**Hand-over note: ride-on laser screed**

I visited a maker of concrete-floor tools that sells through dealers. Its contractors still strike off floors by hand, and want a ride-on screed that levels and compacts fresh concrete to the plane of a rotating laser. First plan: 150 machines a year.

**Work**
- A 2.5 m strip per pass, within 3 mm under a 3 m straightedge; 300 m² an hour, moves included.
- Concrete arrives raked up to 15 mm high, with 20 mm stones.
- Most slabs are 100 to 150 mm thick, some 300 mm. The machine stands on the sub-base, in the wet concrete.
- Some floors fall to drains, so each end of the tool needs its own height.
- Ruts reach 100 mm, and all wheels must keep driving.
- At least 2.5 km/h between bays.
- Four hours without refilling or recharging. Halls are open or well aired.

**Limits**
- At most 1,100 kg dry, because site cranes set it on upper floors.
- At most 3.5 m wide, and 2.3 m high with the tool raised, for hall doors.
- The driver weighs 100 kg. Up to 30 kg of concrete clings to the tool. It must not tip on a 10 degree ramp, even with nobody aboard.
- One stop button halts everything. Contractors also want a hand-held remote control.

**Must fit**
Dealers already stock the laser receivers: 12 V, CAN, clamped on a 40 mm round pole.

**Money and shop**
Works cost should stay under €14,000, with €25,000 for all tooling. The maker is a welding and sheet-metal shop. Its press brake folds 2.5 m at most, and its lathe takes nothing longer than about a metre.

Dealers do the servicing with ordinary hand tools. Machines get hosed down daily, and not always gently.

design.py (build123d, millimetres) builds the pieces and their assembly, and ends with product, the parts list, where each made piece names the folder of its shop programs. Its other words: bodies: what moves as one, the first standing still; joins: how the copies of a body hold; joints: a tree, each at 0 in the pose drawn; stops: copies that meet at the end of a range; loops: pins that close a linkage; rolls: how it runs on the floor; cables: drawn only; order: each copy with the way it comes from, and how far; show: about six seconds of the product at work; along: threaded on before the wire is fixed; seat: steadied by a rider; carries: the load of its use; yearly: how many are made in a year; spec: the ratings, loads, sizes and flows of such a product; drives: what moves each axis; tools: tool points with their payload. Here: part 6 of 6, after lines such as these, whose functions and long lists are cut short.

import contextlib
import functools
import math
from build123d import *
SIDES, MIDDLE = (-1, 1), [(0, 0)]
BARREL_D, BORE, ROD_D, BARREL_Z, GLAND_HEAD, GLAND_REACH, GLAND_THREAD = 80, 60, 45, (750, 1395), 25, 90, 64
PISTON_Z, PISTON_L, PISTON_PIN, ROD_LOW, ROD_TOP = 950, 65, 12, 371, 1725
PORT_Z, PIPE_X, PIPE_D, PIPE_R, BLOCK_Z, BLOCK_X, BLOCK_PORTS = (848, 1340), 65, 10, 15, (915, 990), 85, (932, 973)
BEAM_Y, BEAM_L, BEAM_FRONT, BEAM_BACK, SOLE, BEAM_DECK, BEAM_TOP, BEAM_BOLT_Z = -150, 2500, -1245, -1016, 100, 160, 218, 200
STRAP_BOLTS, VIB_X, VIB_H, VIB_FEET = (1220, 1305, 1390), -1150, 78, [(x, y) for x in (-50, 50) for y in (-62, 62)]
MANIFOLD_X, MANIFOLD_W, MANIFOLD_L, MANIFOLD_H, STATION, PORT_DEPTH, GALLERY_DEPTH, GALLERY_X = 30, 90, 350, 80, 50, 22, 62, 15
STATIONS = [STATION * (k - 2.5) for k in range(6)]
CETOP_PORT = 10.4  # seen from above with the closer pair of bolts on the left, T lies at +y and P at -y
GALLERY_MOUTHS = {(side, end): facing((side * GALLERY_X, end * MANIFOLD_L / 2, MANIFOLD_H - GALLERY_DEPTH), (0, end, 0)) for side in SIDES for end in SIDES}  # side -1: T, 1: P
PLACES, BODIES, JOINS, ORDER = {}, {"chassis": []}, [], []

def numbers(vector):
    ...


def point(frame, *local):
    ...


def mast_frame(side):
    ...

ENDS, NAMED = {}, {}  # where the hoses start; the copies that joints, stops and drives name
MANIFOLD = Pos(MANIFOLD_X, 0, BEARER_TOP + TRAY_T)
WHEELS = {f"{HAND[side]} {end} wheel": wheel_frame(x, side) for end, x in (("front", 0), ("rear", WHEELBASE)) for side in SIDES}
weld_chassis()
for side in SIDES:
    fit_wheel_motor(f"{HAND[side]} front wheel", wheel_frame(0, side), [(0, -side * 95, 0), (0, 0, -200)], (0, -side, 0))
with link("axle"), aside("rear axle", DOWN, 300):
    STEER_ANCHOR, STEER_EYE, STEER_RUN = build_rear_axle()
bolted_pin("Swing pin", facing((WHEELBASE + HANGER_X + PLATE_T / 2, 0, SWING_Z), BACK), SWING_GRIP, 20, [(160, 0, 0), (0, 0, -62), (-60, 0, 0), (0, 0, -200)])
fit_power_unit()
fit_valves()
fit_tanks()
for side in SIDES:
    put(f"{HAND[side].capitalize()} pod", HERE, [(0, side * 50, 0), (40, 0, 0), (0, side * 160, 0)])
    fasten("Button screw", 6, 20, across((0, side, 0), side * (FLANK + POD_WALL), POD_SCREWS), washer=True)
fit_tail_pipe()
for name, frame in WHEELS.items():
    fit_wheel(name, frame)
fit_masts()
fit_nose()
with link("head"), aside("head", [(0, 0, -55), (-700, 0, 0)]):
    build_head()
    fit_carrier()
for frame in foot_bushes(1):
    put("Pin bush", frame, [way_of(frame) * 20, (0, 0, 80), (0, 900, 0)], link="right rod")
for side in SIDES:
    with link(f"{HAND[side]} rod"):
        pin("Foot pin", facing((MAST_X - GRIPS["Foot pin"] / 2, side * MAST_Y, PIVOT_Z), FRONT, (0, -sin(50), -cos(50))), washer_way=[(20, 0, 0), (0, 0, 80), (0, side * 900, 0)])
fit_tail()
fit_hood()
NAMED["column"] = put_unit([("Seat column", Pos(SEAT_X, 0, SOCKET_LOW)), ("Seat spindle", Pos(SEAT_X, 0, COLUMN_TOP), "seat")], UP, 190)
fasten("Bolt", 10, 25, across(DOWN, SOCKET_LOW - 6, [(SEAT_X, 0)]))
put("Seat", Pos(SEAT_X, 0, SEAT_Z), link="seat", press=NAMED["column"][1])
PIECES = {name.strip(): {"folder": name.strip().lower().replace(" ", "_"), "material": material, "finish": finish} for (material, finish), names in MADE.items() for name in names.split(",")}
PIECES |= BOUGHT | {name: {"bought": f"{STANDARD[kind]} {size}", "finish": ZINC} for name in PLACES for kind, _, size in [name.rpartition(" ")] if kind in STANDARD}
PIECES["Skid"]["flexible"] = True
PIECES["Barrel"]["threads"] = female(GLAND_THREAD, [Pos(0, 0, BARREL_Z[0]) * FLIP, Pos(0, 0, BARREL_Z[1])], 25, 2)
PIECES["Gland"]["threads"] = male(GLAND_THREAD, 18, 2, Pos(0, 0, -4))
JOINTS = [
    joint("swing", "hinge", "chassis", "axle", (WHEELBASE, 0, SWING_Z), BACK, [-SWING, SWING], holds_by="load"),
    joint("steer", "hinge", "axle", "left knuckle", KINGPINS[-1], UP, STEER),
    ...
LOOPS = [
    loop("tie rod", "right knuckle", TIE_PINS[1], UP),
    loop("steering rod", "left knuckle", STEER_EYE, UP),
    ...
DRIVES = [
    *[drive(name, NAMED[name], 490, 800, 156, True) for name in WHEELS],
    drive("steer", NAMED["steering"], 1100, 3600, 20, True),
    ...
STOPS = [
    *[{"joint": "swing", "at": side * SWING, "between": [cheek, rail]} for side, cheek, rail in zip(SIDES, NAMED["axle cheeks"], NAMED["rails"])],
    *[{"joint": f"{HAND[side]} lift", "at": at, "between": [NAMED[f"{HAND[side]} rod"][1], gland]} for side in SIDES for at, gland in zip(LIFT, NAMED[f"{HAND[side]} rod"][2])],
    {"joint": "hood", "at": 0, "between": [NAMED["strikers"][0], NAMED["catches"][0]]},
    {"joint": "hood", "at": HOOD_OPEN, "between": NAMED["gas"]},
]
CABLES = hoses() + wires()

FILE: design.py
product = {
    "name": "Ride-on laser screed",
    "yearly": 150,
    "pieces": PIECES,
    "bodies": BODIES,
    "joins": JOINS,
    "joints": JOINTS,
    "loops": LOOPS,
    "stops": STOPS,
    "drives": DRIVES,
    "rolls": {"along": [-1, 0, 0], "wheels": [[name, NAMED[f"{name} tyre"]] for name in WHEELS]},
    "tools": [{"on": NAMED["sole"], "at": [VIB_X, BEAM_Y, SOLE], "payload_kg": 30}],  # concrete that clings to the head
    "carries": [{"on": ["Seat-1"], "newtons": 1000}],
    "seat": "Seat-1",
    "cables": CABLES,
    "order": ORDER,
    "show": [
        {"move": {"left lift": 260, "right lift": 260}, "seconds": 0.9},
        {"move": {"roll": 700, "engine": 1440}, "seconds": 1},
        {"move": {"left lift": -20, "right lift": -20, "pitch": -2}, "seconds": 1},
        {"move": {"roll": -300, "auger": -1440, "vibrator": 7200, "engine": 4320, "left lift": -25, "right lift": -40, "pitch": 0}, "seconds": 2.2, "steady": True},
        {"move": {"left lift": 0, "right lift": 0, "steer": 30}, "seconds": 0.7},
        {"move": {"steer": 0}, "seconds": 0.5},
    ],
    "spec": {
        "grams": 985000,
        "volts": 12,
        "hot": {"Silencer-1": 350, "Engine-1": 120},
        "loads": [{"in": "Barrel-1", "bar": 180}, {"on": NAMED["plough"], "newtons": 1700, "way": [-1, 0, 0]}],  # each half of the plough, where the wheels slip
        "flows": [
            *[{"of": "oil", "bar": 180, "bore": 5, "in": numbers(point(MANIFOLD * GALLERY_MOUTHS[side, side], 0, 0, -16)), "out": numbers(point(MANIFOLD, 0, -side * (CETOP_PORT + STATIONS[-1]), MANIFOLD_H - 2))} for side in SIDES],
            *[{"of": "oil", "bar": 180, "bore": 5, "in": numbers(point(mast_frame(-1), PIPE_X + 3, 0, port)), "out": numbers(point(mast_frame(-1), -(BORE + ROD_D) / 4, 0, room))} for port, room in zip(BLOCK_PORTS, (PISTON_Z - 50, PISTON_Z + 200))],
        ],
    },
}
